**Background**

A small builder of woodworking machines sells to joinery shops that make shaped tabletops, counters and rounded doors. These shops still glue edge band onto large curved panels by hand, which is slow and leaves poor joints. They need a semi-automatic contour edgebander: one operator loads a panel, band is glued round its edge, and the overhang is trimmed off.

**Goals**

- Take panels 500 to 2,400 mm across, 16 to 50 mm thick and up to 160 kg, with hollows down to 300 mm radius.
- Apply band 1 to 3 mm thick and 4 mm wider than the panel's thickness, at up to 7 m/min.
- Band and trim the whole edge in one set-up, without marking the faces.
- Trim both overhangs flush without cutting into the panel.
- Have hot-melt glue ready at 200 °C within 30 minutes of a cold start.
- Carry the panel 900 to 1,100 mm above the floor.

**Constraints**

- 30 machines a year. Cost to build: at most 30,000 euros each, with little money for tooling.
- The floor frame, stripped for transport, must fit within 1.6 by 1.6 m. The whole machine may weigh 700 kg.
- Supply: 400 V three-phase, 16 A, at most 5 kW; compressed air at 6 bar. Customers' dust hoses are 80 mm.
- Electrical equipment to IEC 60204-1.
- A stop button must be within reach at the gluing position and at the controls. Cutters must stop within 10 s, and may run only while both of the operator's hands are known to be clear of them.
- The workshop is dusty, and the operator isn't a machine specialist.

---

**What a 2.4 m panel asks for**

A round panel 2.4 m across and 50 mm thick, at 700 kg/m³, weighs 4.52 m² × 0.05 m × 700 = 158 kg. Nobody can steer that past a fixed head, so the machine must turn it.

I want 150 N of rolling pressure. If a corner takes all of it sideways, the table sees 150 N × 1.2 m = 180 Nm. Bringing the disc (115 kg m²) to 7 m/min in half a second adds about 22 Nm. Speed is set by the small panel: 7 m/min at 250 mm radius is 26.7°/s. A 0.37 kW gearmotor of 300:1 gives 300 Nm and 27°/s.

**Both arms pass below the panel**

A gantry over the panel would have to span more than 2.4 m, and the frame may be 1.6 m. So the panel turns on a column, with both arms beneath it. Its underside is at 1,007 mm; the coil tray on the gluing arm reaches only about 772 mm.

The column stands at a corner of the frame. In the middle, the edge of a 500 mm panel would lie about 400 mm inside the frame, out of easy reach. The corner costs stability. A 160 kg panel laid half a metre off centre to the left tips with about 720 Nm, and the gluing head, turned outward, adds up to about 460 Nm. The base, about 260 kg, resists with roughly 1,400 Nm. That is too close, so two brackets bolt the right side to the floor: that side lifts, and each kilonewton of pull there adds about 1 kN × 1.3 m = 1,300 Nm. On the left, outside the feet it tips over, they would hold nothing down.

**Holding by vacuum**

Clamps would block the edge or mark the top, so vacuum holds the panel from below. The seal of the 860 × 400 mm table encloses 810 × 350 mm, which gives 17 kN at 0.6 bar.

A wheel under the panel's edge reaches 87 mm inward, and the table's corners sweep 461.5 mm. Together that is 548.5 mm, so panels up to 1.1 m need a small table, 300 mm in diameter. It is as thick as the large one, which keeps the working height, and is stored on the back of the front beam.

The spindle runs in two opposed 30210 taper roller bearings with cup backs 76 mm apart. The half-metre offset alone gives 785 Nm: under 10.4 kN per bearing, and 785,000 / 12,140 mm³ = 65 MPa in the 50 mm spindle with its 16 mm bore. The table brake's push during loading can raise that to about 100 MPa, a third of C45's yield of about 305 MPa; fatigue at the shoulder and the cross-hole is still to be worked out. Two lip seals between the bearings pass the vacuum into the spindle.

An air cylinder presses a bronze shoe on the spindle during loading. At a friction of 0.15 it holds only 7,360 N × 0.15 × 0.035 m = 39 Nm; the motor's spring brake does the rest.

**An arm that reaches from 250 to 1,200 mm**

A linear slide for the head would need a metre of guide in glue and dust. A swinging arm needs one sealed pivot. With 1,030 mm of arm and a swing from −10 to 52°, the roller meets edges from about 217 to 1,259 mm from the table's axis.

A 63 mm cylinder works on a 150 mm lever. At 52° the roller needs 154 Nm and the cylinder gives 1,870 N × 0.120 m = 224 Nm. At −10° it needs 126 Nm and gets 258 Nm. The travel is 153 of 160 mm. Regulators follow the arm's and table's angles.

With a 70 kg head centred up to 1.2 m out, the pivot carries about 970 Nm. In the 100 × 100 × 4 mm tube that is 21 MPa. All pivots are vertical, so the sag changes little as the arm swings, and a peel-off shim under the head sets its height.

**Feeding, gluing and cutting band**

One 0.37 kW gearmotor drives the 60 mm feed roller at 37 rpm, or 7 m/min. A chain with 18 and 12 teeth turns the 40 mm glue roller at the same surface speed, which saves a second drive.

A straight knife through 3 × 54 mm band at 35 MPa would need 5.7 kN. The edge is raked 11 in 64, so it shears only 26 mm² at a time: 920 N, against 1,178 N from a 50 mm cylinder.

The glue pot is milled from 6061 because aluminium spreads heat well. About 8 kg of aluminium and 1 kg of glue need 1.7 MJ. Two 800 W cartridges supply that in 18 minutes before losses; one would take over 30. Sprung screws and ceramic spacers let the pot grow and keep heat from the deck.

In a hollow of R300 the head bears on two rollers 239 mm apart. Between them the pressure roller must reach √(274² − 43²) − √(274² − 119²) = 24 mm, less the 6 mm by which it already stands forward. Its cylinder has 30 mm.

**Trimming by hand, copying by machine**

Following any outline automatically would take more driven axes than the cost aim allows. The operator leads a two-cutter head on a jointed arm instead. The arm's height changes with its reach: the 25 kg head alone bends it about 0.5 mm when stretched. So each cutter floats on a shoe with about 30 N, and a ring on its shaft copies the band.

The upper shoe travels from 1,071 down to 1,021 mm; panel tops lie between 1,023 and 1,057 mm. Without air, two springs lift the carriage with 62 N against its 48 N.

Elbow and trimmer swivel have air brakes. Their bronze shoes wedge in a groove with 10° flanks, which can multiply a flat shoe's grip by 1/sin 10° = 5.8.

**Thirty a year without tooling**

Castings would need patterns. The frame is sawn S235 hollow section and laser-cut, folded plate, all of 6 mm wall in the beams. Doubling that wall would add over 150 kg and break the mass limit. The three seats are faced and bored after welding, because welding would pull them out of parallel.

The pivots' shafts and housings are turned C45, and most guards are folded sheet. Both arm pivots share one cartridge, and the three swivels share one pin. Motors, cylinders, bearings, cutters, pump and valves are bought.

**Cables, assembly and service**

A floor conduit joins desk and base. Cables run inside the arm tubes, with slack loops at the joints.

The base is welded, bored, coated and levelled first. Then come the valves and pump, the spindle cartridge with its motor, the gluing arm on its pivot, the gluing head, the trimming arm on its pivot, the table top and the desk. The glue pot drains through a plug, and four M8 screws release a table top.

**Check against the brief**

- Panels 500 to 2,400 mm: reach met. The small table's grip is weak: at 0.6 bar and a friction of 0.3 it holds 0.3 × 2.7 kN × 0.08 m = 65 Nm, against 83 Nm if a corner of a 1.1 m panel takes the full rolling force. So with the small table on, the regulators ease the roller to 100 N wherever the edge is more than 400 mm out. That leaves at most 150 N × 0.4 m = 60 Nm, only 8% under a grip that rests on a guessed friction, so it isn't shown to hold. Grip and joint are to be tested; if the panel slips, the small table's seal must move outward.
- 16 to 50 mm thick: met; the traction wheel's gap runs from 14 to 56 mm. The upper guide drum is raised by hand for the thickest panels.
- 160 kg: not yet shown. The two brackets on the right must be bolted to the floor before the first panel is laid on. The spindle carries the static load, but its fatigue and the round table's plate and screws are still to be worked out. One operator can't lift such a panel on, so the buyer must be asked for a hoist.
- Hollows of R300: met by geometry, with about 18 of 30 mm used. There the roller's own cylinder gives at most 120 N, not 150 N; the joint is to be tested, and if it is weak, a 20 mm cylinder with 188 N must replace the 16 mm one.
- Band 1 to 3 mm at 7 m/min, 4 mm wider than the panel: met for feed and width, as the band stands 2 mm below the panel; cutting force to be tested.
- One set-up: met, as the panel stays on its table for both heads. Unmarked faces: to be tested.
- Flush trimming: not shown. Cutter and shoe are drawn level, but nothing in the model sets them so, and an error cuts the panel or leaves band standing; shims under the shoes and a tolerance must be added. The R1 cutters round only the outer 1 mm of the band, and their teeth reach 30 − 26 = 4 mm in, past the thickest band. R3 cutters would give thick band a larger rounding, but would cut 3 − √(3² − 2²) = 0.8 mm into the panel beside 1 mm band.
- Glue in 30 minutes: to be tested.
- Working height: met, 1,007 mm.
- Cost: not costed; the parts must be priced against the 30,000 euros before release. Shared cartridges, hand-led trimming and tool-free processes serve it.
- Frame: met, 1,375 × 1,426 mm over brackets and brake.
- Mass: met so far, without the desk's controller. The first estimate was 560 kg; the pieces add up nearer 622 kg, which leaves 78 kg for the desk's controller.
- Power: to be tested. Motors at 70% efficiency plus heaters draw about 4.9 kW while trimming with the glue still circulating, which leaves almost nothing for the controls. The controller keeps one heater off while the cutters run, which brings this to about 4.1 kW; whether the other holds 200 °C is to be tested.
- 6 bar air and 80 mm dust hose: met.
- IEC 60204-1: to be tested, with the bought controller fitted.
- Stop buttons at head and desk: met for reach; their safety relay comes with the controller. Cutter stop: 2 s intended, to be tested.
- Hands clear: both handlebar levers must be held; to be tested with the controller fitted.
- Dust and an operator who isn't a specialist: lip seals close the spindle and arm pivots, and felt rings the swivels; the operator has a touch panel, a pedal and a few buttons. Both are to be tested in use.

Open weak spots: the elastic tether is stretched about 51% at the joints' extremes, which must be checked against the cord's limit, and the glue auger's groove ends in a thin sliver, which must be milled away before it breaks off into the glue. The brakes' 33 Nm is an estimate to be tested.

Not accepted: square edges on the tables and guards, which can cut a hand. The tables' rims are rounded by 2 mm before anodising, and every sheet edge of the guards by about 0.5 mm, with a flap disc, before painting.

Open points, not yet in the model that follows:
- Shims under the copy shoes, and a tolerance on their height against the cutters, are to be added.
- The sliver at the end of the glue auger's groove is to be milled away.
- The desk's controller is still to be chosen and fitted. The heater lock-out and the easing of the roller are set in it.

design.py (build123d, millimetres) builds the pieces and their assembly, and ends with product, the parts list, where each made piece names the folder of its shop programs. Its other words: bodies: what moves as one, the first standing still; joins: how the copies of a body hold; joints: a tree, each at 0 in the pose drawn; stops: copies that meet at the end of a range; loops: pins that close a linkage; couples: gears, screws, belts and cables; springs: their two ends; cables: drawn only; order: each copy with the way it comes from, and how far; show: about six seconds of the product at work; along: threaded on before the wire is fixed; carries: the load of its use; yearly: how many are made in a year; spec: the ratings, loads, sizes and flows of such a product; drives: what moves each axis; tools: tool points with their payload; tolerances: datums, sizes and fits that matter, by piece. Part 1 of 7:

FILE: design.py
"""A semi-automatic contour edgebander with a vacuum table, a gluing arm and a trimming arm."""

import functools
import itertools
import math
from contextlib import contextmanager

from build123d import *


def ring(radius, angles, centre=(0, 0)):
    """Points on a circle."""
    return [(centre[0] + radius * math.cos(math.radians(a)), centre[1] + radius * math.sin(math.radians(a))) for a in angles]


def grid(xs, ys):
    return [(x, y) for x in xs for y in ys]


def square(side):
    return grid((-side / 2, side / 2), (-side / 2, side / 2))


def moved(points, origin, angle=0):
    """Points turned about (0, 0) by the angle, then shifted to the origin."""
    c, s = math.cos(math.radians(angle)), math.sin(math.radians(angle))
    return [(origin[0] + x * c - y * s, origin[1] + x * s + y * c, *rest) for x, y, *rest in points]


# ---- Threads and fits
PITCH = {3: 0.5, 4: 0.7, 5: 0.8, 6: 1, 8: 1.25, 10: 1.5, 12: 1.75, 16: 2}
CLEAR = {3: 3.4, 4: 4.5, 5: 5.5, 6: 6.6, 8: 9, 10: 11, 12: 13.5, 16: 17.5}  # ISO 273
G14, G14_PITCH = 13.16, 1.337  # G1/4 port
LEAD_IN, PLAY, TIGHT, SNUG, HOT_FIT = 0.5, 0.05, 0.02, 0.01, 0.06
DOWEL_FIT = 0.03  # a dowel's hole is reamed so much under its size
STRETCH = 0.975  # a rubber sleeve's bore, as a share of its seat
DIAGONALS = (45, 135, 225, 315)
LUG_T, LUG_END = 1.2, (18, 0, 2.7)  # an earth lug

# ---- Base
COLUMN, WALL, TUBE_R = 160, 6, 10
BASE_L, BASE_Z, BEAM_Z, DECK_Z, COLUMN_Z = 1280, 80, 393, 248, 840
BEAM_L, BEAM_H, BEAM_R = BASE_L - COLUMN - WALL, BEAM_Z - BASE_Z, 8
PARTITIONS = (520, 860)
SIDE_L, SIDE_XS = 1060, (80, 560, 1200)
REAR_Y, REAR_W, REAR_H, END_T = COLUMN + SIDE_L, 100, 200, 4
CAP_T, CAP_BORE, CAP_BOLTS = 15, 120.4, ring(70, DIAGONALS)
PAD, PAD_YS, PAD_OUT = (220, 80, 16), (295, 1110), 30
COLUMN_FOOT, BEAM_FOOT, FOOT_STUD = (40, 28), (1160, 56), 115
GROMMET_Z, GROMMET_D, WAY_Z, WAY_D = 621, 22, 170, 50
ENCODER_WAY_Z = 20
BEAM_WAY_X = 760
SHELF, SHELF_GUSSETS = (440, 760, 335), (455, 739)
BAY, BAY_T, BAY_WAY = (620, 1140, 470, 1210), 8, (800, 1150)
PUMP_WAY = (1085, 1190)
SHEET_X, SHEET_T, SHEET_SCREW_XS = (130, 510), 3, (142, 498)
PAN_Y, PAN_SCREW_YS, DECK_Y, DECK_SCREW_YS = (166, 686), (365, 600), (690, 1214), (715, 1190)
DECK_HOLE, DECK_HOLES = 70, grid((242, 390), (823, 938, 1053, 1168))
TETHER_ANCHOR, HOSE_WAY = (142, 655), (190, 215)
ANCHOR_YS, ANCHOR_BOLT_Z, ANCHOR = (275, 1170), 170, (50, 270, 95, 8)  # width, height, foot, thickness
NUT_PLATE, BASE_EARTH = (50, 12), (1050, 640)

# ---- Table
TABLE_AT, TABLE_Z, TABLE, TABLE_R, TABLE_RIM = (COLUMN / 2, COLUMN / 2), 1007, (860, 400, 25), 40, 2
ROUND_D, ROUND_T, ROUND_BOLTS, ROUND_SEAL_D = 300, 15, ring(138, DIAGONALS), 246
SMALL_TABLE_AT = (960, 236)  # x and z of its place on the back of the beam
GROOVE, GROOVE_DEEP, SEAL_H, SEAL_IN, CHANNEL_DEEP = 6, 4, 5.5, 22, 2
CHANNELS = [((-370, 0), (370, 0)), *(((x, -y), (x, y)) for x, y in ((-370, 145), (-280, 72), (0, 145), (280, 72), (370, 145)))]
BIG = (50, 90, 21.75, 17, 20, 9.7, 15.6)  # taper roller bearing 30210: bore, outside, width, cup, cone, roller, angle
SMALL = (30, 55, 17, 13, 17, 5.9, 16)  # taper roller bearing 32006
BIG_SEAT, SMALL_SEAT, ROLLERS_IN_BEARING = BIG[1] - TIGHT, SMALL[1] - TIGHT, 19
KM10, KM6 = (50, 70, 11), (30, 45, 7)  # shaft nuts, pitch 1.5
NOSE_D, NOSE_SPIGOT, NOSE_BOLTS = 70, 24, ring(26, DIAGONALS)  # top of the spindle and of the pivot shafts
HOUSING_D, NECK_D, NECK_H, SPINDLE_FLANGE = 120, 106, 85, (160, 16)
SPINDLE_SEATS, SPINDLE_TAIL, HOUSING_FOOT = (-12, -88), (32, -124, -196), -160
VACUUM_Z, VACUUM_BORE, GEARBOX_SCREW_Z = -34, 16, -145
VACUUM_SEAL, VACUUM_SEATS, VACUUM_ROOM_D = (BIG[0], 72, 8), (-22, -46), 66
SPINDLE_TOP = TABLE_Z - TABLE[2] - ROUND_T - COLUMN_Z
SPINDLE_KEY = (10, 8, 63, -161)  # DIN 6885 width, height, length, middle
BRAKE_Z, BRAKE_PLATE, BRAKE_PAD_T, BRAKE_PLATE_Z = 887, (150, 283, 15), 12, 673
BRAKE_PAD_H, BRAKE_SCREWS = COLUMN_Z - CAP_T - BRAKE_PLATE_Z, grid((-55, 55), (22, 115))
BIG_SHOE, SHOE_GAP = 30, 0.5
# Short-stroke cylinders: bore, side, length, hole spacing, screw, rod, rod's stand-out, stroke
BRAKE_CYLINDER, LOCK_CYLINDER = (125, 138, 67, 104, 8, 25, 10, 10), (63, 80, 68, 56.5, 6, 16, 8, 10)
LIFT_CYLINDER, WHEEL_CYLINDER = (32, 47, 94, 32.5, 6, 12, 7, 50), (25, 40, 80, 26, 5, 10, 6, 40)
BRAKE_COVER_T, BRAKE_COVER_SCREWS = 8, ring(64, (25, 65, 115, 155, 205, 245, 295, 335))

# ---- Pivots of the gluing arm and the trimming arm
PIVOT_FLANGE, PIVOT_TOP, PIVOT_FOOT, PIVOT_SEATS, PIVOT_GAP = (160, 32), 59, -101, (12, -55), 3
PIVOT_END, MAGNET_HEAD = -92, 6
DISC_D, DISC_T, DISC_BOLTS, FLANGE_T = 160, 15, ring(69, (60, 120, 240, 300)), 12
PIVOT_RISE = PIVOT_TOP + PIVOT_GAP + DISC_T + FLANGE_T
STOP_R, STOP_D, STOP_DEEP, BUFFER_D, BUFFER_H = 70, 12, 26, 23, 26
ARM, ARM_WALL, ARM_R = 100, 4, 8

# ---- Gluing arm
ARM_AT, ARM_L, ARM_Z, ARM_RANGE = (560, 1030), 1030, 460, (-10, 52)
ARM_TAIL, ARM_TIP, CHIN_L, CHIN_H, CONDUIT_Z = 60, 58, 330, 40, 30
ARM_WAY = -125  # cable hole in its far side
PEDESTAL_H = ARM_Z - PIVOT_RISE - CAP_T - DECK_Z
LEVER, LEVER_ANGLE, EYE_W, EYE_D = 150, -12, 21, 16
LEVER_PIN = ring(LEVER, [LEVER_ANGLE])[0]
CYLINDER_AT = (ARM_AT[0] + LEVER_PIN[0], 552)
CYLINDER_Z = (DECK_Z + BAY_T + ARM_Z - FLANGE_T) / 2
CYLINDER_POST_H = CYLINDER_Z - EYE_W / 2 - DECK_Z - BAY_T
ARM_CYLINDER = (63, 75, 281, 32, 20, 160)  # ISO 15552: bore, side, body, rear eye, rod, stroke
ARM_CYLINDER_L, ARM_CYLINDER_OUT = ARM_AT[1] + LEVER_PIN[1] - CYLINDER_AT[1], 30
TRAY_X, TRAY_BACK, TRAY_H, TRAY_T, TRAY_LEAN = (-340, 130), 220, 212, 3, 60
TRAY_SCREWS = grid((-300, -60), (-25, 25))
WEAR_PLATE, WEAR_SCREWS = (-510, -350), [(-490, 0), (-370, 0)]
BOSS_NECK_D, BOSS_FOOT_T = 64, 14  # the neck leaves 14 mm for the cables on each side
BOSS_D, BOSS_L, BOSS_CAP_T, BOSS_CAP_H, BOSS_SCREWS, DRAG_L = 72, 146, 6, 20, ring(31.75, DIAGONALS), 150
HEAD_STOP_R, POST_STOP_D, STOP_GROOVE = 47, 20, 7

# ---- Swivels: gluing head, elbow, trimmer
SWIVEL_BLOCK, SWIVEL_SEATS, SWIVEL_MID = (82, 90, 90), (19, 62), 45
SWIVEL_SCREWS, SWIVEL_DOWEL_R, SWIVEL_DOWEL = grid((-34, 34), (-20, 20)), 36, (10, 50, 22)  # dowel: diameter, length, depth
PIN_COLLAR, PIN_FACE, PIN_SPIGOT, PIN_END, SMALL_SHOE = 56, -22, 8, 89, 16
SWIVEL_BORE, BRAKE_SLEEVE_D, ACCESS_D, SHIM_T = 48, 46, 56, 2
PIN_NECK, FELT_D = (38, 10), 60  # diameter and length above the collar
BRAKE_SLEEVE_L, VEE, VEE_FLANK = 42, (10, 35), 10  # groove: width at the rim, root diameter; slope of each flank
WEDGE_TIP, WEDGE_L, WEDGE_R, LOCK_GAP = 8.4, 16.5, 3, 2

# ---- Trimming arm
SHOULDER_AT, SHOULDER_ANGLE, SHOULDER_RANGE = (552, 243), 47.5, (-100, 15)
UPPER_L, UPPER_TAIL, UPPER_TIP, UPPER_Z = 720, 58, 55, BEAM_Z + PIVOT_RISE
ELBOW_ANGLE, ELBOW_RANGE, FORE_L, FORE_TIP = -46.5, (-105, 40), 700, 56
ELBOW_PAD_D, ELBOW_PAD_T, ELBOW_STOP_R = 90, 12, 57
UPPER_WAY, FORE_WAYS = 600, (150, 600)
FORE_HOLES = [(62, 80), (88, 80)]
END_WAY_Z = 60
TRIM_ANGLE, TRIM_RANGE, TRIM_Z, POST_D = -46, (-210, 30), 976, 80
FORE_Z = UPPER_Z + ARM + ELBOW_PAD_T - PIN_FACE - ARM_WALL
POST_H = TRIM_Z - SWIVEL_BLOCK[2] + PIN_FACE - FORE_Z - ARM - SHIM_T

# ---- Gluing head, about its swivel; the panel lies toward -x, and its edge runs toward +y
# The band comes in between measuring wheel and guide roller, turns round the feed roller, passes knife and glue roller, and is rolled on by the pressure roller.
# It stands 2 mm below the panel. It is fed only while the pinch roller is closed, so the glue roller can run on between panels and after the cut.
# The head lies against the panel with the pressure roller and the edge roller; in hollows the copy roller bears too.
HEAD_ANGLE, HEAD_RANGE = 15, (-5, 190)
FOOT_Z, FOOT_T, DRIVE_Z, DRIVE_T, HEAD_Z, HEAD_T = ARM_Z + ARM - PIN_FACE + SHIM_T, 12, 815, 12, 975, 15
TOP_Z, BAND_Z = HEAD_Z + HEAD_T, HEAD_Z + 2 * HEAD_T
LOWER_POSTS, UPPER_POSTS = grid((40, 160), (-60, 110)), [(25, 20), (25, 235), (300, 235), (305, 20)]
ROLLER_D, GLUE_D, ROLLER_H, ROLLER_Z, SHAFT_D = 60, 40, 62, BAND_Z + 2, 15
IDLER_D, IDLER_H, TYRE_D, AXLE_D, AXLE_FOOT, MEASURE_D, NIP = 36, 62, 52, 12, 2, 50, 0.5
BAND_Y, FEED_X, PINCH_STROKE = -57, 273, 5  # the band's glued face
FEED_AT, PINCH_AT, GLUE_AT = (FEED_X, BAND_Y - ROLLER_D / 2), (FEED_X, BAND_Y + NIP + PINCH_STROKE + TYRE_D / 2), (126, BAND_Y - GLUE_D / 2)
MEASURE_AT, GUIDE_AT = (FEED_X, -197), (FEED_X + (MEASURE_D + TYRE_D) / 2 + NIP, -197)
PRESS_AT, COPY_AT, NOSE_AT, CAP_AT = (36, -28), (42, -104), (97, -142), (114, -44)
B6002, B6001 = (15, 32, 9, 20.4), (12, 28, 8, 17.1)  # ball bearings: bore, outside, width, inner ring
SMALL_BUSH = (AXLE_D, 16, 12)
CHAIN_Z, CHAIN_PITCH, TEETH = 838, 9.525, (18, 12)  # 06B-1, feed and glue: both rollers run at the band's speed
SPROCKET_RS, SPROCKET_HUBS = [CHAIN_PITCH / 2 / math.sin(math.pi / teeth) for teeth in TEETH], (34, 28)
CHAIN_COVER, CHAIN_COVER_SCREWS = (-15, 863, 6), [(60, -3), (320, -3)]  # y of its web, z of its roof, y of its foot
KEY, SHAFT_FOOT, GLUE_FOOT = (5, 5, 20), 785, 832  # DIN 6885
KEY_ZS = (799, 848, 1040)  # at the gearmotor, the sprocket and the roller
MOTOR_SCREWS = moved(ring(46, DIAGONALS), FEED_AT)
ROLLER_DISC_D, ROLLER_DISC_SCREWS = 96, ring(39, (100, 220, 340))
PRESS_PLATE, PRESS_BODY, PRESS_W, PRESS_H, PRESS_STROKE = (76, 84), (89, 152), 30, 64, 30  # its cylinder, from x to x
PRESS_FOOT_Z, PRESS_FOOT_T, PRESS_SCREW_ZS, PRESS_SCREW_XS = TOP_Z + 1, 6, (1020, 1054), (103, 133)
PINCH_BODY, PINCH_W, PINCH_SCREW_XS = (89, 127), 42, (98, 118)  # drawn like the pressure cylinder, and turned by 90 degrees
LEAF, LEAF_T, LEAF_H = [(173, -46), (151, -46), (130, BAND_Y + 0.8), (110, BAND_Y + 0.8)], 0.5, 56
LEAF_BLOCK, LEAF_BOLT, LEAF_SCREWS = (153, 173, LEAF[0][1] + LEAF_T / 2, LEAF[0][1] + LEAF_T / 2 + 30, 60), (164, -24), [(163, 16), (163, 44)]
ENCODER_SCREWS = ring(19, (90, 210, 330))
BAND_TABLE_SCREWS = [(205, -135), (320, -140), (320, 55), (233, 55)]
BRIDGE_POSTS, BRIDGE_POST_H = [(226, -182), (347, -160)], 76
END_SENSOR_SCREWS = [(250, -237), (280, -237)]
POT, POT_Z, POT_H, POT_SCREWS, POT_EARTH = (55, 195, -125, 180), 866, 97, grid((65, 185), (-28, 169)), (125, 60)
POT_ROOM, POT_DEEP, HEATER_XS, HEATER = (80, 170, -55, 155), 72, (85, 165), (16, 160, 18)  # holds 1 litre
POT_R, POT_BUSH_D, GLUE_WAY_D = 13, 20, 14
POT_BUSH_BORE, JOURNAL_PLAY = 16, 0.08  # the bushes close by 0.04 when they are pressed in
POT_SCREW_HOLE, POT_COUNTERBORE, SPRING_WASHER = 8, (15, 15), (14, 6.4, 3.6)  # long screws on springs let the hot pot grow
AUGER_D, AUGER_LEAD, AUGER_GROOVE, AUGER_TURNS, RISER_D = 36, 16, (12, 5), 3, 36.4  # left-handed, 2400 mm3/s at 56 rpm
CHANNEL, RISING_WAY, KEYHOLE, WAY_ANGLE = (12, 20), (10, 29, 50), (14, 25, 68), -45  # width, depth; diameter, radius, depth
TOWER_FRONT, TOWER_TOP, TOWER_HEAD_T, TOWER_D, TOWER_CAP_H, CAP_RING_T = BAND_Y - 10, 1075, 12, 96, 79, 2
TOWER = [(100, TOWER_FRONT), (100, -92), (134, -122), (186, -122), (186, TOWER_FRONT)]
TOWER_BOLTS, DOCTOR, DOCTOR_SCREWS = [(178, -78), (176, -112), (133, -106)], (143.6, 183), [(166, 1020), (166, 1056)]
TOWER_DOWELS, TOWER_DOWEL = [(150, -114), (178, -95)], (6, 16)  # a round dowel and a diamond pin in each end line up the two bushes
DIAMOND_HEAD, DIAMOND_SHANK = (7, 1, 35), (4, 6)  # DIN 6321 C: height, land, slope of the flanks; diameter, length
LID_AT, LID_D = (119, 70), 100
KNIFE_X, KNIFE_Z, KNIFE_T, KNIFE_STROKE, KNIFE_BEVEL = 215, BAND_Z - 2, 4, 18, 25
KNIFE_EDGE, KNIFE_BACK = [(BAND_Y + 5, 0), (BAND_Y + 16, 64)], -4  # raked, so that 3 mm band takes 920 N
KNIFE_BODY, KNIFE_PLATE_T = (174, 214, -3, 100, 76), 21  # its cylinder
KNIFE_SCREWS, KNIFE_CYLINDER_SCREWS = [(-14, 18), (-14, 48)], [(194, 12), (194, 60)]
ANVIL, ANVIL_SCREW_YS = (KNIFE_X + KNIFE_T + 0.1, 20, BAND_Y - 31, BAND_Y - 1, 62), (-80, -66)
KNIFE_GUARD, KNIFE_GUARD_Z, KNIFE_GUARD_POSTS = (164, 340, -145, 104), (BAND_Z + 2, 1104), [(316, -121), (322, -10)]
BAND_SLOT, BAND_W, HEIGHT_GUIDE = (296, 307, 1072), 23, (40, 14)  # x, x and z of the band's way in; the band that the guide is set for
FENCE, FENCE_H, FENCE_T = [(78, -91), (146, -151), (286, -151)], 112, 2
FENCE_BLOCK, FENCE_BOLT_XS, FENCE_SCREW_XS = (120, 190, -177, -152, 35), (131, 149), (165, 181)
GUARD, GUARD_Z, GUARD_T, GUARD_WING = (0, 335, -168, 270), (665, 965), 2, (417, 815, 120)
GUARD_FRONT_SCREWS, GUARD_SIDE_SCREWS = (111, 200), (-135, 180)
VENT_ZS, FRONT_VENTS, SIDE_VENTS = (897, 906, 915, 924), ((18, 66), (116, 204)), ((-150, -100), (-32, 46), (200, 240))
HEAD_BOX, HEAD_BOX_SCREWS = (77, 168, -148, -88, 66), [(85, -140), (160, -96)]
HUB, HUB_SCREWS, HUB_PORTS = (55, 182, 30, 85, 22), [(61, 57), (176, 57)], grid((78, 105, 132, 159), (44, 71))
HEAD_VALVE_SCREWS, GUARD_WAY, DECK_WAY, HEAD_EARTH = [(-130, 880), (-60, 880)], (40, 880), (250, 150), (110, -35)
TETHER_EYE, CONDUIT_AT = (-20, -135), (-38, 128)
UNIT_AT, UNIT_ANGLE, UNIT_Z, UNIT_T = (42, 135), -20, 1124, 12  # traction unit, about the drum spindle
UNIT_POST, GEARBOX_SCREWS, GEARBOX_H = (42, 93), grid((-26, 26), (40, 70)), 132
DRUM_SPINDLE_D, LOWER_DRUM, UPPER_DRUM, UPPER_DRUM_Z, EDGE_ROLLER_D = 20, (100, 14), (75, 48), 1051, 44
TONGUE, LASER_DIP, LASER_SCREWS = (60, -130, 28), 19, (-8, 8)  # x, end and width; the laser looks down on the edge at least 240 mm before the pressure roller
LASER_KNEE, LASER_BRACKET_T, TONGUE_SCREWS = TONGUE[1] - 4, 3, [(TONGUE[0] + x, TONGUE[1] + 14) for x in (-7, 7)]
LASER_FOOT, LASER_SWING = 30, 40  # the bracket swings about its first screw, to aim at the edge of a round panel
SUPPORT, SUPPORT_BLOCK, SUPPORT_SCREW_XS = (100, 22), (-52, 8, 30, 36), (-18, 0)  # wheel under the panel; its block: x, x, width, height
BAR_Z, BAR_T, BAR_END, PROP_AT, BAR_SCREWS = UNIT_Z + UNIT_T + GEARBOX_H, 8, (420, -52), (131, 143), grid((0, 30), (30, 90))
BAR_ANGLE, STOP_BOX, STOP_BOX_SCREWS = -34, (60, 68, -88, 24), [(-54, 0), (-40, 0)]  # box: its sides, its foot and top from the bar
SWING_AT, SWING_X, SWING_T, SWING_RANGE = (50, 1205), -88, 8, (0, 21)  # pivot (y, z) and the plate's outer face
WHEEL_AT, WHEEL_D, WHEEL_W, WHEEL_HUB_D = (-92, -134), 100, 32, 80  # from the pivot
SHROUD_GAP = (235, 325)
SWING_EDGE = [(-50, 112), (-185, -178, 42), (-62, -178, 42), (60, -20, 20), (60, 112)]
RIM_HOLES = [(180, 12), (197, 12)]  # down the near rim, and from the swing plate
BELT_GUARD_W, BELT_GUARD_POSTS, SWING_PIN = 60, [(-62, -22), (35, 60)], (-17, 91)
SWING_HUB_SCREWS, WHEEL_BOSS_SCREWS, WHEEL_BOSS = ring(29, (90, 210, 330)), ring(19.5, (90, 210, 330)), (50, 26)
SPACER_L, SPACER_BORE, SPACER_STEP, WHEEL_SHOULDER_D = WHEEL_BOSS[1] - 2 - 2 * B6001[2], 24, 1, 16  # between the wheel's two bearings
PULLEY_R, PULLEY_X, BELT_W, MOTOR_SHAFT_D = 19.1, -126, 15, 14  # 5GT, 24 teeth
SMALL_KEY, PULLEY_Z = (4, 4, 16), PULLEY_X - SWING_X  # DIN 6885
WHEEL_CYLINDER_X, LIFT_PIN_D, LIFT_PIN_L, ROD_BLOCK = -52, 8, 45, (16, 34, 24)  # side, length, pin
LIFT_SLOT = (12, LIFT_PIN_D + 0.2)  # height and width; the swing plate's pin bears in it on the rod's axis
CYLINDER_FOOT_T, CYLINDER_FOOT_REACH = 4, 19

# ---- Trimming head, about its swivel; the panel lies toward +y
# Each cutter floats on a slide: its shoe rides on the panel's face with 30 N, and a ring on its own shaft rides on the band, so the cut is the same on any curve.
TRIM_T, TRIM_PLATE = 15, (-60, 150, -52, 114)
TRIM_TOP = TRIM_Z + TRIM_T
UPPER_CUTTER, LOWER_CUTTER, CUTTER_D, CUTTER_R, COPY_RING = (-14, 170), (82, 170), 60, 1, (52, 26, 12)  # ring: outside, inner ring, width; a radius over 1 would cut into the panel beside 1 mm band
HF_MOTOR, HF_SCREWS, HF_SOCKET_Z = (70, 160), square(54), -148
SHOE_D, SHOE_H, SHOE_AT, HOOD_HS, HOOD_BORE = 30, 19, (34, 220), (15, 25), 63  # hood: height before and behind the axis
GUIDE_RODS, GUIDE_ROD_L, LIFT_AT, LIFT = [(-22, 85), (90, 85)], 207, (34, 85), 50
BRACKET_Z, CARRIAGE, CARRIAGE_SCREWS = 1090, (156, 44, 76), [(8, 85), (60, 85)]
LIFT_SPRING, LIFT_STOP_AT, LIFT_STOP_L = (25, 1.6, 16, 195), (72, 85), 75  # spring: outside, wire, coils, free length
DROP, DROP_WORKS, DROP_BODY, DROP_TABLE_T = 15, 12, (63, 113, 94, 116, 80), 18  # the lower cutter's slide: it starts 10 mm under the band
DROP_SCREWS, DROP_TABLE_SCREWS = [(70, 104), (106, 104)], [(76, 126), (100, 126)]
LOWER_BRACKET_Z = TABLE_Z - DROP_WORKS - SHOE_H - TRIM_T
BALL_BUSH = (16, 28, 37)  # LM16UU
BAR_Y, HANDLEBAR, HANDLE_D, GRIP_L, HANDLE_BOLT_XS = 112, (-206, 305), 22, 135, (60, 84)
LEVER_WAY, BAR_WAY_XS, BAR_WAY_D, BAR_SLEEVE_D = (20, 45), (20, 104), 9, 10  # x and height in the cover
COVER, COVER_H, COVER_T, COVER_SCREW_YS = (-52, 121, 38, 174), 236, 1.5, (75, 110)
COVER_FOOT, COVER_FOOT_SCREWS, COVER_LOW_SCREW_Y = (143, 48, 110), [(134, 60), (134, 98)], 103  # foot: x of its edge, y to y
DUST, DUST_D, DUST_Z = (112, 108, 46, 92), 80, 54  # width, height, front, back; outlet for an 80 mm hose
TRIM_BOX, TRIM_BOX_SCREWS = (-57, 58, -46, 32, 64), [(-48, -36), (48, -36)]
TRIM_EARTH = (100, 5)

# ---- Pump, valves and terminal box on the bay plate
PUMP_AT, PUMP_FEET, PUMP_MOUNT_H = (1060, 1030), grid((-55, 55), (-110, 110)), 20
BASE_BOX_AT, BASE_BOX, BASE_BOX_SCREWS, SOCKET_L = (930, 700), (116, 210, 128), [(-72, 0), (72, 0)], 35  # sunk in the plate, lid up
VALVES_AT, VALVES, VALVE_SCREWS, VALVE_PITCH = (808, 700), 6, [(0, -57), (0, 57)], 15  # sunk in the plate, knobs up
BAY_FLANGE_T, AIR_UNIT_Y, AIR_UNIT_SCREWS = 5, 380, (-35, 35)  # in the open bay behind the front beam

# ---- Desk, about its rear left corner
DESK_AT, DESK_W, DESK_T, PLINTH_H = (2150, 680), 570, 2, 100
DESK_SIDE = [(0, PLINTH_H), (0, 1112), (-515, 937), (-515, 888), (-395, 828), (-395, PLINTH_H)]
DESK_SLOPE = math.degrees(math.atan2(DESK_SIDE[1][1] - DESK_SIDE[2][1], -DESK_SIDE[2][0]))
LID_STEP, LID_GAP, LID_SEAL = (30, 15), 3, (4, 4.5)  # the lid reaches down round the front corners; its seal's width and height
STEP_Y, NOSE_Z = DESK_SIDE[2][0] + LID_STEP[0], DESK_SIDE[2][1] - LID_STEP[1]
DESK_RIM = [DESK_SIDE[1], (STEP_Y, DESK_SIDE[1][1] + STEP_Y * math.tan(math.radians(DESK_SLOPE))), (STEP_Y, NOSE_Z), (DESK_SIDE[2][0], NOSE_Z)]
DOOR_SEAL, STRUT_FOOT, STRUT_ON_LID, STRUT_RISE = (6, 12, 23), (-300, 876), (-100, -12.5), 12  # seal: inset, width, height
PLINTH_SCREWS, BUZZER_AT = [(y, PLINTH_H / 2) for y in (-108, 108)], (75, -400)
DESK_GLANDS = [(-148, 187, 50), (-243, 185, 20), (-50, 181, 20)]  # y, z, thread
DISPLAY_CUT, DISPLAY_SCREWS = (132, 92), grid((-73, 73), (-42, 42))
LID_H, DOOR_D, DOOR_Z = 24, 22, (112, 808)
DISPLAY_AT, DISPLAY, STOP_AT, BUTTONS, SELECTOR_AT = (250, -200), (160, 105), (260, -400), [(130, -400), (385, -400)], (480, -400)
ISOLATOR_AT, DOOR_LOCKS, LID_LOCK_XS = (160, 653), [(65, 725), (65, 197)], (95, 475)
LID_LOCK_Z = NOSE_Z + 20
DOOR_HINGE_ZS, LID_HINGE_XS, HINGE_SCREWS = (220, 700), (120, 450), grid((-11, 11), (-15, 15))
BACKPLATE_POSTS, RAIL_Z, RAIL_SCREW_XS = grid((60, 510), (180, 780)), 300, (110, 460)
BREAKER_AT, BREAKER_SCREW_XS, DOOR_POST_W, CATCH_DROP = (150, 520), (-65, 65), 33, 28
HINGE_PIN, HINGE_OPENS, CLINCH_D = 4.5, 125, 5.4
DESK_EARTH, DOOR_EARTH, LID_EARTH = (500, -120), (430, 520), (470, -120)
PEDAL_AT, PEDAL_ANGLE, PLUG_AT = (1990, -165), 8, (1760, 885, 33)

# ---- Materials and finishes
S235, S355, C45, DC01, O1 = "mild steel S235", "structural steel S355", "steel C45", "steel DC01", "tool steel O1"
ALU, BRONZE, ACETAL, STAINLESS = "aluminium 6061-T6", "phosphor bronze", "acetal (POM)", "stainless steel 304"
WHITE, ORANGE, GREY, BLACK, DARK = "#e6e7ea paint", "#e2581a paint", "#cfd1d2 paint", "#1d1d20 paint", "blackened steel"  # the guards' sheet edges are rounded by 0.5 mm before painting
ZINC, BRIGHT, SILVER = "zinc steel", "steel", "aluminium"

# ======== Features that the pieces are built from
CUT, PIECES = Mode.SUBTRACT, {}
ON_BASE = (Align.CENTER, Align.CENTER, Align.MIN)
# Places that turn a piece's +z toward each way
FLIP, TO_X, TO_MX, TO_Y, TO_MY = Rot(180, 0, 0), Plane.YZ.location, Plane((0, 0, 0), (0, -1, 0), (-1, 0, 0)).location, Rot(-90, 0, 0), Rot(90, 0, 0)


def made(name, material, finish, **more):
    """Enters a made piece in the parts list."""
    PIECES[name] = {"folder": name.lower().replace(" ", "_"), "material": material, "finish": finish, **more}
    return functools.cache


def bought(name, sold_as, material, finish, grams, threads=(), **more):
    """Enters a bought piece in the parts list."""
    PIECES[name] = {"bought": sold_as, "material": material, "finish": finish, "grams": grams, **({"threads": list(threads)} if threads else {}), **more}
    return functools.cache


def thread(d, points, face, depth, pitch=None, male=False):
    """Threads that run in from a face."""
    end = lambda x, y, z: [round(v, 3) for v in (face * Pos(x, y, z)).position]
    return [{"male": male, "d": d, "pitch": pitch or PITCH[d], "from": end(x, y, 0), "to": end(x, y, -depth)} for x, y in points]


def top(z):
    return Pos(0, 0, z)


def under(z):
    """The face that looks down at z; its x and y are the piece's x and -y."""
    return Pos(0, 0, z) * FLIP


def seen_from_below(points):
    return [(x, -y) for x, y in points]


def outline(points):
    """A face through corners (x, y) or (x, y, radius)."""
    corners, edges = [], []
    for before, here, after in zip(points[-1:] + points[:-1], points, points[1:] + points[:1]):
        p, radius = Vector(*here[:2]), here[2] if len(here) > 2 else 0
        a, b = (Vector(*before[:2]) - p).normalized(), (Vector(*after[:2]) - p).normalized()
        half = math.radians(a.get_angle(b)) / 2
        reach = radius / math.tan(half)
        corners.append((p + a * reach, p + b * reach))
        if radius:
            edges.append(Edge.make_three_point_arc(p + a * reach, p + (a + b).normalized() * (radius / math.sin(half) - radius), p + b * reach))
    edges += [Edge.make_line(a[1], b[0]) for a, b in zip(corners, corners[1:] + corners[:1]) if (a[1] - b[0]).length > 1e-6]
    return Face(Wire.combine(edges)[0])


def strip(points, thickness, radius):
    """The section of folded sheet along its middle line; corners have the inside radius, or their own as a third number."""
    line, sides = [Vector(*p[:2]) for p in points], []
    ways = [(b - a).normalized() for a, b in zip(line, line[1:])]
    for side in (1, -1):
        sides.append([])
        for k, p in enumerate(line):
            a, b = ways[max(k - 1, 0)], ways[min(k, len(ways) - 1)]
            across = Vector(-a.Y - b.Y, a.X + b.X) / (1 + a.dot(b))
            inside = points[k][2] if len(points[k]) > 2 else radius
            q = p + across * side * thickness / 2
            sides[-1].append((q.X, q.Y, 0 if k in (0, len(ways)) else inside + thickness * (a.cross(b).Z * side < 0)))
    return outline(sides[0] + sides[1][::-1])


def profile(points):
    """The half section of a turned piece through (diameter, z) or (diameter, z, chamfer), to be revolved about Z."""
    flat, corners = [Vector(p[0] / 2, p[1]) for p in points], []
    for k, p in enumerate(points):
        steps = [(flat[(k + way) % len(flat)] - flat[k]).normalized() * p[2] for way in (-1, 1)] if len(p) > 2 else [Vector()]
        corners += [((flat[k] + step).X, (flat[k] + step).Y) for step in steps]
    return Plane.XZ * outline(corners)


def turned(*points):
    revolve(profile(list(points)), Axis.Z)


def sleeve(outside, bore, z0, z1, edge=LEAD_IN):
    turned((bore, z0, edge), (outside, z0, edge), (outside, z1, edge), (bore, z1, edge))


def rect(x0, x1, y0, y1, radius=0, mode=Mode.ADD):
    add(outline([(x0, y0, radius), (x1, y0, radius), (x1, y1, radius), (x0, y1, radius)]), mode=mode)


def circles(d, points=((0, 0),), mode=CUT):
    with Locations(*points):
        Circle(d / 2, mode=mode)


def slot(a, b, width, mode=CUT):
    with Locations(Location(((a[0] + b[0]) / 2, (a[1] + b[1]) / 2), math.degrees(math.atan2(b[1] - a[1], b[0] - a[0])))):
        SlotCenterToCenter(math.dist(a, b), width, mode=mode)


def stop_groove(radius, start, end, pin, face):
    """The groove that a stop pin runs in."""
    with BuildSketch() as groove:
        SlotArc(Edge.make_three_point_arc(*ring(radius, (start, (start + end) / 2, end))), pin + 0.6)
    return face * groove.sketch


def block(x0, x1, y0, y1, z0, z1, mode=Mode.ADD):
    with Locations((x0, y0, z0)):
        Box(x1 - x0, y1 - y0, z1 - z0, align=Align.MIN, mode=mode)


def rod(d, z0, z1, points=((0, 0),), face=Location(), mode=Mode.ADD):
    with Locations(*[face * Pos(x, y, z0) for x, y in points]):
        Cylinder(d / 2, z1 - z0, align=ON_BASE, mode=mode)


def holes(d, points, face, depth, blind=False):
    """Drilled in from a face; a blind hole ends in the drill's point."""
    rod(d, -depth, 0, points, face, CUT)
    if blind:
        with Locations(*[face * Pos(x, y, -depth) * FLIP for x, y in points]):
            Cone(d / 2, 0, d / 2 / math.tan(math.radians(59)), align=ON_BASE, mode=CUT)


def tapped(size, points, face, depth):
    """Blind threads, drilled three pitches deeper."""
    holes(size, points, face, depth)
    holes(round(size - PITCH[size], 1), points, face, depth + 3 * PITCH[size], blind=True)


def countersunk(size, points, face, depth):
    """Through holes for ISO 10642 screws."""
    holes(CLEAR[size], points, face, depth)
    with Locations(*[face * Pos(x, y) * FLIP for x, y in points]):
        Cone(1.12 * size, 0, 1.12 * size, align=ON_BASE, mode=CUT)


def keyseat(shaft_d, width, height, length, z):
    """For a DIN 6885 key, on the +x side of a shaft along Z."""
    with Locations(TO_X * Pos(0, z, shaft_d / 2 - 0.6 * height)):
        add(Solid.extrude(outline([(x, y, width / 2) for x, y in ((-width / 2, -length / 2), (width / 2, -length / 2), (width / 2, length / 2), (-width / 2, length / 2))]), (0, 0, height)), mode=CUT)


def box_section(width, height, wall, radius):
    with BuildSketch() as section:
        RectangleRounded(width, height, radius)
        RectangleRounded(width - 2 * wall, height - 2 * wall, radius - wall, mode=CUT)
    return section.sketch


def tube(width, height, wall, radius, x0, x1):
    """Hollow section along X, lying on z = 0."""
    extrude(Pos(x0, 0, height / 2) * TO_X * box_section(width, height, wall, radius), x1 - x0, dir=(1, 0, 0))


def post(d, length, size, depth):
    """Bright bar, tapped at both ends."""
    with BuildPart() as part:
        rod(d, 0, length)
        tapped(size, [(0, 0)], top(length), depth)
        tapped(size, [(0, 0)], under(0), depth)
    return part.part


def spacer(outside, bore, length, edge=LEAD_IN):
    with BuildPart() as part:
        sleeve(outside, bore, 0, length, edge)
    return part.part


def tubing(outside, bore, length):
    with BuildPart() as part:
        rod(outside, 0, length)
        rod(bore, 0, length, mode=CUT)
    return part.part


# ======== Base
@made("Column", S235, WHITE)
def make_column():
    with BuildPart() as part:
        extrude(box_section(COLUMN, COLUMN, WALL, TUBE_R), COLUMN_Z - CAP_T - BASE_Z)
        holes(GROMMET_D, [(0, GROMMET_Z - BASE_Z)], TO_MY * top(COLUMN / 2), WALL)
        holes(24, [(0, BASE_Z - COLUMN_Z - VACUUM_Z)], TO_Y * top(COLUMN / 2), WALL)  # for the vacuum fitting
        holes(WAY_D, [(0, WAY_Z - BASE_Z)], TO_X * top(COLUMN / 2), WALL)  # cable way into the beam
    return part.part


@made("Column sole", S235, WHITE)
def make_column_sole():
    with BuildPart() as part:
        with BuildSketch():
            RectangleRounded(COLUMN - 2 * WALL - 0.4, COLUMN - 2 * WALL - 0.4, TUBE_R - WALL)
            circles(16, [(COLUMN_FOOT[0] - COLUMN / 2, COLUMN_FOOT[1] - COLUMN / 2)])
            circles(60, [(15, 15)])  # air for the table motor
        extrude(amount=PAD[2])
    return part.part


@made("Column cap", S235, WHITE)
def make_column_cap():
    with BuildPart() as part:
        with BuildSketch():
            RectangleRounded(COLUMN, COLUMN, TUBE_R)
            circles(CAP_BORE)
            circles(10, CAP_BOLTS)
        extrude(amount=CAP_T)
    return part.part


@made("Beam front", S235, WHITE)
def make_beam_front():
    with BuildPart() as part:
        with BuildSketch(Plane.YZ):
            add(strip([(WALL / 2, 0), (WALL / 2, BEAM_H - WALL / 2), (COLUMN, BEAM_H - WALL / 2)], WALL, BEAM_R))
        extrude(amount=BEAM_L)
    return part.part


@made("Beam back", S235, WHITE)
def make_beam_back():
    with BuildPart() as part:
        with BuildSketch(Plane.YZ):
            add(strip([(WALL, WALL / 2), (COLUMN - WALL / 2, WALL / 2), (COLUMN - WALL / 2, BEAM_H - WALL)], WALL, BEAM_R))
        extrude(amount=BEAM_L)
        holes(20, [(BEAM_FOOT[0] - COLUMN, BEAM_FOOT[1])], top(WALL), WALL)
        holes(WAY_D + 20, [(BEAM_WAY_X - COLUMN, BASE_Z - WAY_Z)], TO_Y * top(COLUMN), WALL)  # cable way
        holes(8, [(SMALL_TABLE_AT[0] - COLUMN, BASE_Z - SMALL_TABLE_AT[1])], TO_Y * top(COLUMN), WALL)  # the small table is kept here
    return part.part


@made("Beam partition", S235, WHITE)
def make_beam_partition():
    with BuildPart() as part:
        with BuildSketch():
            add(outline([(WALL, WALL, 2), (COLUMN - WALL, WALL, 2 * BEAM_R), (COLUMN - WALL, BEAM_H - WALL, 2), (WALL, BEAM_H - WALL, 2 * BEAM_R)]))
            circles(WAY_D + 40, [(COLUMN / 2, WAY_Z - BASE_Z)])
        extrude(amount=WALL)
    return part.part


@made("Beam end", S235, WHITE)
def make_beam_end():
    with BuildPart() as part:
        with BuildSketch():
            add(outline([(0, 0, 2), (COLUMN, 0, BEAM_R + WALL), (COLUMN, BEAM_H, 2), (0, BEAM_H, BEAM_R + WALL)]))
        extrude(amount=WALL)
    return part.part


def side_beam(sheet_screw_x=None, foot_y=None):
    """A beam that runs back from the front beam; its x is the machine's y, and its y the machine's -x."""
    with BuildPart() as part:
        tube(COLUMN, COLUMN, WALL, TUBE_R, 0, SIDE_L)
        if sheet_screw_x:
            holes(6, [(y - COLUMN, -sheet_screw_x) for y in PAN_SCREW_YS + DECK_SCREW_YS], top(COLUMN), WALL)
        if foot_y:
            holes(20, [(PAD_YS[1] - COLUMN, -foot_y)], under(0), WALL)
    return part.part


@made("Left beam", S235, WHITE)
def make_left_beam():
    with BuildPart() as part:
        add(side_beam(SHEET_SCREW_XS[0] - SIDE_XS[0], PAD_OUT))
        holes(6, [(TETHER_ANCHOR[1] - COLUMN, SIDE_XS[0] - TETHER_ANCHOR[0])], top(COLUMN), WALL)
    return part.part


@made("Nut plate", S235, WHITE)
def make_nut_plate():
    side, t = NUT_PLATE
    with BuildPart() as part:
        with BuildSketch():
            RectangleRounded(side, side, 3)
            circles(12)
        extrude(amount=t)
    return part.part


@made("Middle beam", S235, WHITE)
def make_middle_beam():
    return side_beam(SHEET_SCREW_XS[1] - SIDE_XS[1])


@made("Right beam", S235, WHITE)
def make_right_beam():
    with BuildPart() as part:
        add(side_beam(foot_y=-PAD_OUT))
        holes(6, [(AIR_UNIT_Y - COLUMN + y, -COLUMN / 2) for y in AIR_UNIT_SCREWS], TO_Y * top(COLUMN / 2), WALL)
        holes(CLEAR[12], [(y - COLUMN, ANCHOR_BOLT_Z - DECK_Z + COLUMN) for y in ANCHOR_YS], TO_MY * top(COLUMN / 2), WALL)  # for the floor brackets
    return part.part


@made("Rear beam", S235, WHITE)
def make_rear_beam():
    with BuildPart() as part:
        tube(REAR_W, REAR_H, WALL, TUBE_R, END_T, BASE_L - END_T)
        holes(9, [(BASE_L / 2, 0)], under(0), WALL)  # vent
    return part.part


@made("Rear beam end", S235, WHITE)
def make_rear_beam_end():
    with BuildPart() as part:
        with BuildSketch():
            RectangleRounded(REAR_W, REAR_H, TUBE_R)
        extrude(amount=END_T)
    return part.part


@made("Foot pad", S235, WHITE)
def make_foot_pad():
    with BuildPart() as part:
        with BuildSketch():
            RectangleRounded(PAD[0], PAD[1], 5)
            circles(16)
        extrude(amount=PAD[2])
    return part.part


@made("Pedestal", S235, WHITE)
def make_pedestal():
    with BuildPart() as part:
        extrude(box_section(COLUMN, COLUMN, WALL, TUBE_R), PEDESTAL_H)
        holes(GROMMET_D, [(0, ENCODER_WAY_Z)], TO_X * top(COLUMN / 2), WALL)  # for the encoder's lead
    return part.part


@made("Shelf", S235, WHITE)
def make_shelf():
    with BuildPart() as part:
        with BuildSketch():
            add(outline(moved([(SHELF[0], COLUMN), (SHELF[1], COLUMN), (SHELF[1], SHELF[2], 15), (SHELF[0], SHELF[2], 15)], (-SHOULDER_AT[0], -SHOULDER_AT[1]))))
            circles(CAP_BORE)
            circles(10, CAP_BOLTS)
        extrude(amount=CAP_T)
    return part.part


@made("Shelf gusset", S235, WHITE)
def make_shelf_gusset():
    reach, drop = SHELF[2] - COLUMN - 15, 115
    with BuildPart() as part:
        with BuildSketch():
            add(outline([(0, 0), (0, -drop), (20, -drop), (reach, -20), (reach, 0)]))
        extrude(amount=WALL)
    return part.part


@made("Bay plate", S235, WHITE)
def make_bay_plate():
    with BuildPart() as part:
        with BuildSketch():
            rect(*BAY, 10)
            rect(BAY[0] - 1, ARM_AT[0] + COLUMN / 2 + 12, ARM_AT[1] - COLUMN / 2 - 12, ARM_AT[1] + COLUMN / 2 + 12, mode=CUT)
            circles(WAY_D + 30, [BAY_WAY])
            circles(GROMMET_D, [PUMP_WAY])
            (x, y), (width, length, _) = BASE_BOX_AT, BASE_BOX
            rect(x - width / 2 - 2, x + width / 2 + 2, y - length / 2 - SOCKET_L - 3, y + length / 2 + 3, 5, CUT)
            with Locations(VALVES_AT):
                RectangleRounded(60, VALVES * VALVE_PITCH + 4, 2, mode=CUT)
            circles(6, moved(PUMP_FEET, PUMP_AT) + moved(BASE_BOX_SCREWS, BASE_BOX_AT) + moved(VALVE_SCREWS, VALVES_AT))
            circles(5, [BASE_EARTH])
            circles(24.4, [CYLINDER_AT])
        extrude(amount=BAY_T)
    return part.part


@made("Cylinder post", S355, WHITE)
def make_cylinder_post():
    eye, end = EYE_D - PLAY, CYLINDER_POST_H + EYE_W + 0.2
    with BuildPart() as part:
        turned((0, -5), (24, -5, LEAD_IN), (24, 0), (40, 0, LEAD_IN), (40, CYLINDER_POST_H - 12), (24, CYLINDER_POST_H), (eye, CYLINDER_POST_H), (eye, end, LEAD_IN), (0, end))
        tapped(8, [(0, 0)], top(end), 17)
    return part.part


@made("Pan", S235, WHITE)
def make_pan():
    with BuildPart() as part:
        with BuildSketch():
            rect(*SHEET_X, *PAN_Y, 5)
            circles(CLEAR[6], grid(SHEET_SCREW_XS, PAN_SCREW_YS))
            circles(CLEAR[6], [TETHER_ANCHOR])
            circles(WAY_D, [HOSE_WAY])
        extrude(amount=SHEET_T)
    return part.part


@made("Perforated deck", S235, WHITE)
def make_perforated_deck():
    with BuildPart() as part:
        with BuildSketch():
            rect(*SHEET_X, *DECK_Y, 5)
            rect(ARM_AT[0] - COLUMN / 2 - 12, SHEET_X[1] + 20, ARM_AT[1] - COLUMN / 2 - 12, ARM_AT[1] + COLUMN / 2 + 12, 5, CUT)
            circles(DECK_HOLE, DECK_HOLES)
            circles(CLEAR[6], grid(SHEET_SCREW_XS, DECK_SCREW_YS))
        extrude(amount=SHEET_T)
    return part.part


@made("Anchor bracket", S235, WHITE)
def make_anchor_bracket():
    width, height, foot, t = ANCHOR
    with BuildPart() as part:
        with BuildSketch(Plane.XZ):
            add(strip([(-foot, t / 2), (-t / 2, t / 2), (-t / 2, height)], t, 10))
        extrude(amount=width / 2, both=True)
        fillet(part.edges().filter_by(Axis.Z).group_by(Axis.X)[0], 18)
        fillet(part.edges().filter_by(Axis.X).group_by(Axis.Z)[-1], 18)
        holes(CLEAR[12], [(25 - foot, 0)], top(t), t)
        with BuildSketch(Plane.YZ):
            slot((0, ANCHOR_BOLT_Z - 50), (0, height - 30), CLEAR[12], Mode.ADD)
        extrude(amount=-t, mode=CUT)
    return part.part


@bought("Levelling foot", "levelling foot M16 x 100, base 55, 800 kg", "steel", ZINC, 230, thread(16, [(0, 0)], top(FOOT_STUD), 85, male=True))
def make_levelling_foot():
    with BuildPart() as part:
        turned((0, 16), (16, 16), (16, FOOT_STUD, 1), (0, FOOT_STUD))
        with BuildSketch(Plane.XY.offset(16)):
            RegularPolygon(9.5, 6, major_radius=False)
        extrude(amount=10)
    return part.part


@bought("Levelling foot base", "levelling foot M16 x 100, base 55, 800 kg", "PA6-GF30", "black plastic", 45)
def make_levelling_foot_base():
    with BuildPart() as part:
        turned((0, 0), (55, 0, 1), (55, 9), (30, 16), (0, 16))
    return part.part

def grommet(hole, bore, wall, height=2):
    """It is squeezed into a hole; its flange lies on z = 0."""
    with BuildPart() as part:
        turned((bore, height), (hole + 6, height, 0.8), (hole + 6, 0), (hole / STRETCH, 0), (hole / STRETCH, -wall, LEAD_IN), (bore, -wall))
    return part.part


@bought("Grommet", "rubber grommet for a 22 mm hole, bore 17", "rubber EPDM", "black rubber", 5)
def make_grommet():
    return grommet(GROMMET_D, 17, WALL)


@bought("Large grommet", "rubber grommet for a 50 mm hole, bore 44", "rubber EPDM", "black rubber", 8)
def make_large_grommet():
    return grommet(WAY_D, 44, ARM_WALL)


@bought("Bar grommet", "rubber grommet for a 9 mm hole, bore 5", "rubber EPDM", "black rubber", 0.5)
def make_bar_grommet():
    return grommet(BAR_WAY_D, 5, 3.5)


@bought("Earth lug", "ring terminal 2.5 mm2 for M5, toothed", "copper", "tin", 2)
def make_earth_lug():
    with BuildPart() as part:
        with BuildSketch():
            Circle(5)
            rect(0, 10, -2, 2)
            circles(5.3)
        extrude(amount=LUG_T)
        rod(5, 8, LUG_END[0], [(0, LUG_END[2])], TO_X)
    return part.part


@bought("Earth stud", "weld stud M5 x 8, ISO 13918 PT", "mild steel S235", ZINC, 2, thread(5, [(0, 0)], top(9), 8, male=True))
def make_earth_stud():
    with BuildPart() as part:
        turned((0, 0), (6.5, 0), (6.5, 1), (5, 1), (5, 9, LEAD_IN), (0, 9))
    return part.part


@bought("Small grommet", "rubber grommet for a 12 mm hole, bore 8", "rubber EPDM", "black rubber", 1)
def make_small_grommet():
    return grommet(12, 8, COVER_T)


# ======== Table, spindle and brake
def taper_rings(size, outer):
    """One ring of a taper roller bearing; the outer ring's back lies on z = 0, and the inner one carries rollers and cage."""
    bore, outside, width, cup, cone, roller, angle = size
    angle, pitch, middle = math.radians(angle), (bore + outside) / 4, width - 0.53 * cone
    taper = 0.88 * roller / 2 / pitch * math.sin(angle)
    lean, reach = angle - taper, pitch / math.sin(angle - taper)
    race = lambda z, slope: 2 * (z - middle + reach * math.cos(lean)) * math.tan(slope) + 0.1
    low, high, cage, flare = middle - 0.34 * cone, middle + 0.34 * cone, 2 * pitch + 0.4 * roller, 0.82 * cone * math.tan(lean)
    with BuildPart() as part:
        if outer:
            turned((race(0, angle), 0), (outside, 0, 0.6), (outside, cup), (race(cup, angle), cup))
        else:
            small, large = race(low, lean - taper), race(high, lean - taper)
            turned((bore, width - cone), (small + 0.24 * roller, width - cone), (small + 0.24 * roller, low), (small, low), (large, high), (large + 0.7 * roller, high), (large + 0.7 * roller, width), (bore, width, 0.6))
            with Locations(*[Rot(0, 0, 360 * k / ROLLERS_IN_BEARING) * Pos(pitch, 0, middle) * Rot(0, math.degrees(lean), 0) for k in range(ROLLERS_IN_BEARING)]):
                Cone((reach - 0.34 * cone) * math.tan(taper), (reach + 0.34 * cone) * math.tan(taper), 0.68 * cone)
            turned(*[(cage + way * flare - wall * roller, middle + way * 0.41 * cone) for way, wall in ((-1, 0), (1, 0), (1, 0.24), (-1, 0.24))])
    return part.part


@bought("Large cup", "taper roller bearing 30210, 50 x 90 x 21.75", "bearing steel 100Cr6", "ground steel", 178)
def make_large_cup():
    return taper_rings(BIG, True)


@bought("Large cone", "taper roller bearing 30210, 50 x 90 x 21.75", "bearing steel 100Cr6", "ground steel", 362)
def make_large_cone():
    return taper_rings(BIG, False)


@bought("Small cup", "taper roller bearing 32006, 30 x 55 x 17", "bearing steel 100Cr6", "ground steel", 58)
def make_small_cup():
    return taper_rings(SMALL, True)


@bought("Small cone", "taper roller bearing 32006, 30 x 55 x 17", "bearing steel 100Cr6", "ground steel", 112)
def make_small_cone():
    return taper_rings(SMALL, False)


def shaft_nut(bore, outside, height):
    with BuildPart() as part:
        turned((bore, 0), (outside - 8, 0), (outside, 2), (outside, height), (bore, height))
        with PolarLocations(outside / 2, 4):
            Box(5, 6, 3 * height, mode=CUT)
    return part.part


@bought("Large shaft nut", "self-locking shaft nut KM10, M50 x 1.5", "steel", BRIGHT, 140, thread(KM10[0], [(0, 0)], top(KM10[2]), KM10[2], 1.5))
def make_large_shaft_nut():
    return shaft_nut(*KM10)


@bought("Small shaft nut", "self-locking shaft nut KM6, M30 x 1.5", "steel", BRIGHT, 43, thread(KM6[0], [(0, 0)], top(KM6[2]), KM6[2], 1.5))
def make_small_shaft_nut():
    return shaft_nut(*KM6)


def lip_seal(bore, outside, width):
    with BuildPart() as part:
        turned((outside, 0, LEAD_IN), (outside, width, LEAD_IN), (bore + 3, width), (bore, 2), (bore + 3, 1), (bore + 5, width - 2), (outside - 4, width - 2), (outside - 4, 0))
    return part.part


@bought("Dust seal", "rotary shaft seal 70 x 90 x 10, type A, nbr", "rubber NBR", "black rubber", 38)
def make_dust_seal():
    return lip_seal(NOSE_D, BIG[1], 10)


@bought("Vacuum seal", "rotary shaft seal 50 x 72 x 8, short pressure lip for 5 bar, nbr", "rubber NBR", "black rubber", 25)
def make_vacuum_seal():  # its open side faces the atmosphere, which presses the lip on
    return lip_seal(*VACUUM_SEAL)


@made("Spindle housing", C45, DARK)
def make_spindle_housing():
    (flange, t), (upper, lower), (high, low), seal = SPINDLE_FLANGE, SPINDLE_SEATS, VACUUM_SEATS, VACUUM_SEAL[1]
    with BuildPart() as part:
        turned((BIG_SEAT, HOUSING_FOOT, 1), (HOUSING_D - 2, HOUSING_FOOT, 1), (HOUSING_D - 2, -CAP_T - 2), (HOUSING_D, -CAP_T), (HOUSING_D, 0), (flange, 0, LEAD_IN), (flange, t, 1), (NECK_D, t), (NECK_D, NECK_H, 2),
               (BIG_SEAT, NECK_H, 1), (BIG_SEAT, upper), (seal, upper, LEAD_IN), (seal, high), (VACUUM_ROOM_D, high), (VACUUM_ROOM_D, low), (seal, low), (seal, lower, LEAD_IN), (BIG_SEAT, lower))
        holes(CLEAR[10], CAP_BOLTS, top(t), t)
        holes(BIG_SHOE + 0.5, [(0, BRAKE_Z - COLUMN_Z)], TO_MY * top(NECK_D / 2), 20)
        holes(G14, [(0, -VACUUM_Z)], TO_Y * top(HOUSING_D / 2 - 1), 30)  # G1/4 vacuum port
        for angle in DIAGONALS:
            countersunk(8, [(0, GEARBOX_SCREW_Z)], Rot(0, 0, angle) * TO_X * top(HOUSING_D / 2 - 1), 20)
    return part.part


def shaft_nose(z):
    """The top of the spindle and of a pivot shaft, with the spigot that centres what is bolted on."""
    return [(NOSE_D, z, 1), (NOSE_SPIGOT - PLAY, z), (NOSE_SPIGOT - PLAY, z + 8, LEAD_IN)]


def nut_thread(z, end):
    return thread(KM10[0], [(0, 0)], under(end), z - end, 1.5, True)


@made("Spindle", C45, BRIGHT, threads=nut_thread(SPINDLE_SEATS[1] - BIG[2] + 1, SPINDLE_TAIL[1]))
def make_spindle():
    (tail, step, end), shoulder, relief = SPINDLE_TAIL, SPINDLE_SEATS[0] + BIG[2], SPINDLE_SEATS[1] - BIG[2] + 1
    with BuildPart() as part:
        turned((0, end), (tail - PLAY, end, 1), (tail - PLAY, step), (BIG[0], step, 1.2), (BIG[0], relief), (47.6, relief), (47.6, relief + 3), (BIG[0] + TIGHT, relief + 3),
               (BIG[0] + TIGHT, shoulder), (64, shoulder), (NOSE_D, shoulder + 5), *shaft_nose(SPINDLE_TOP), (0, SPINDLE_TOP + 8))
        holes(VACUUM_BORE, [(0, 0)], top(SPINDLE_TOP + 8), SPINDLE_TOP + 14 - VACUUM_Z, blind=True)
        holes(9, [(0, -VACUUM_Z)], TO_Y * top(BIG[0] / 2 + 1), BIG[0] / 2)
        tapped(10, NOSE_BOLTS, top(SPINDLE_TOP), 20)
        keyseat(tail - PLAY, *SPINDLE_KEY)
    return part.part


def key(width, height, length):
    with BuildPart() as part:
        with BuildSketch():
            SlotOverall(length, width, rotation=90)
        extrude(amount=height)
    return part.part


@bought("Spindle key", "parallel key DIN 6885 A 10 x 8 x 63", C45, BRIGHT, 38)
def make_spindle_key():
    return key(*SPINDLE_KEY[:3])


TABLE_DRIVE = "planetary gear motor 400 V 0.37 kW 300:1, hollow output 32, with spring brake, encoder and 2 m leads"


@bought("Table gearmotor", TABLE_DRIVE, "steel", "#5b6b7a paint", 17500, [t for a in DIAGONALS for t in thread(8, [(0, GEARBOX_SCREW_Z - HOUSING_FOOT)], Rot(0, 0, a) * TO_X * top(45), 14)])
def make_table_gearmotor():
    with BuildPart() as part:
        turned((0, -470), (30, -470, 1), (30, -450), (100, -450, 4), (100, -390), (116, -390, 3), (116, -180), (102, -180), (102, -20), (HOUSING_D - 1, -20, 2), (HOUSING_D - 1, 0, 1),
               (BIG[1] - PLAY, 0), (BIG[1] - PLAY, 30, 1), (56.1, 30), (56.1, -40), (0, -40))
        for angle in DIAGONALS:
            holes(8, [(0, GEARBOX_SCREW_Z - HOUSING_FOOT)], Rot(0, 0, angle) * TO_X * top(45), 14)
    return part.part


def hollow_output(outside, bore, z0, z1, key_width, key_top):
    with BuildPart() as part:
        sleeve(outside, bore, z0, z1)
        block(0, key_top, -key_width / 2, key_width / 2, z0, z1, CUT)
    return part.part


@bought("Table gearmotor output", TABLE_DRIVE, "steel", BRIGHT, 900)
def make_table_gearmotor_output():
    return hollow_output(56, SPINDLE_TAIL[0], -39.9, SPINDLE_TAIL[1] - HOUSING_FOOT, SPINDLE_KEY[0], 19.3)


@bought("Vacuum fitting", "straight hose fitting G1/4, long, 12 mm hose", "brass", "nickel", 45, thread(G14, [(0, 0)], top(0), 10, G14_PITCH, True))
def make_vacuum_fitting():
    with BuildPart() as part:
        turned((8, -10), (G14, -10, 0.8), (G14, 0), (19, 0), (19, 30, 1), (12, 30), (12, 42), (8, 42))
    return part.part


def round_rim(part):
    """Rounds the edges of a plain plate, above and below, so that they can't cut a hand."""
    edges = part.edges().group_by(Axis.Z)
    fillet([*edges[0], *edges[-1]], TABLE_RIM)


def round_groove(z):
    with BuildSketch() as groove:
        Circle((ROUND_SEAL_D + GROOVE) / 2)
        circles(ROUND_SEAL_D - GROOVE)
    return top(z) * groove.sketch


@made("Round table", ALU, "#2b2d33 anodised aluminium")
def make_round_table():
    with BuildPart() as part:
        rod(ROUND_D, 0, ROUND_T)
        round_rim(part)
        holes(NOSE_SPIGOT, [(0, 0)], top(ROUND_T), ROUND_T)
        countersunk(10, NOSE_BOLTS, top(ROUND_T), ROUND_T)
        holes(CLEAR[8], ROUND_BOLTS, top(ROUND_T), ROUND_T)
        extrude(round_groove(ROUND_T), -GROOVE_DEEP, mode=CUT)
    return part.part


@made("Small table", ALU, "#33363d anodised aluminium")
def make_small_table():  # as thick as the vacuum table, whose place it takes
    t = TABLE[2]
    with BuildPart() as part:
        rod(ROUND_D, 0, t)
        round_rim(part)
        holes(VACUUM_BORE + 2, [(0, 0)], top(t), t)
        extrude(round_groove(t), -GROOVE_DEEP, mode=CUT)
        tapped(8, ROUND_BOLTS, under(0), 13)
    return part.part
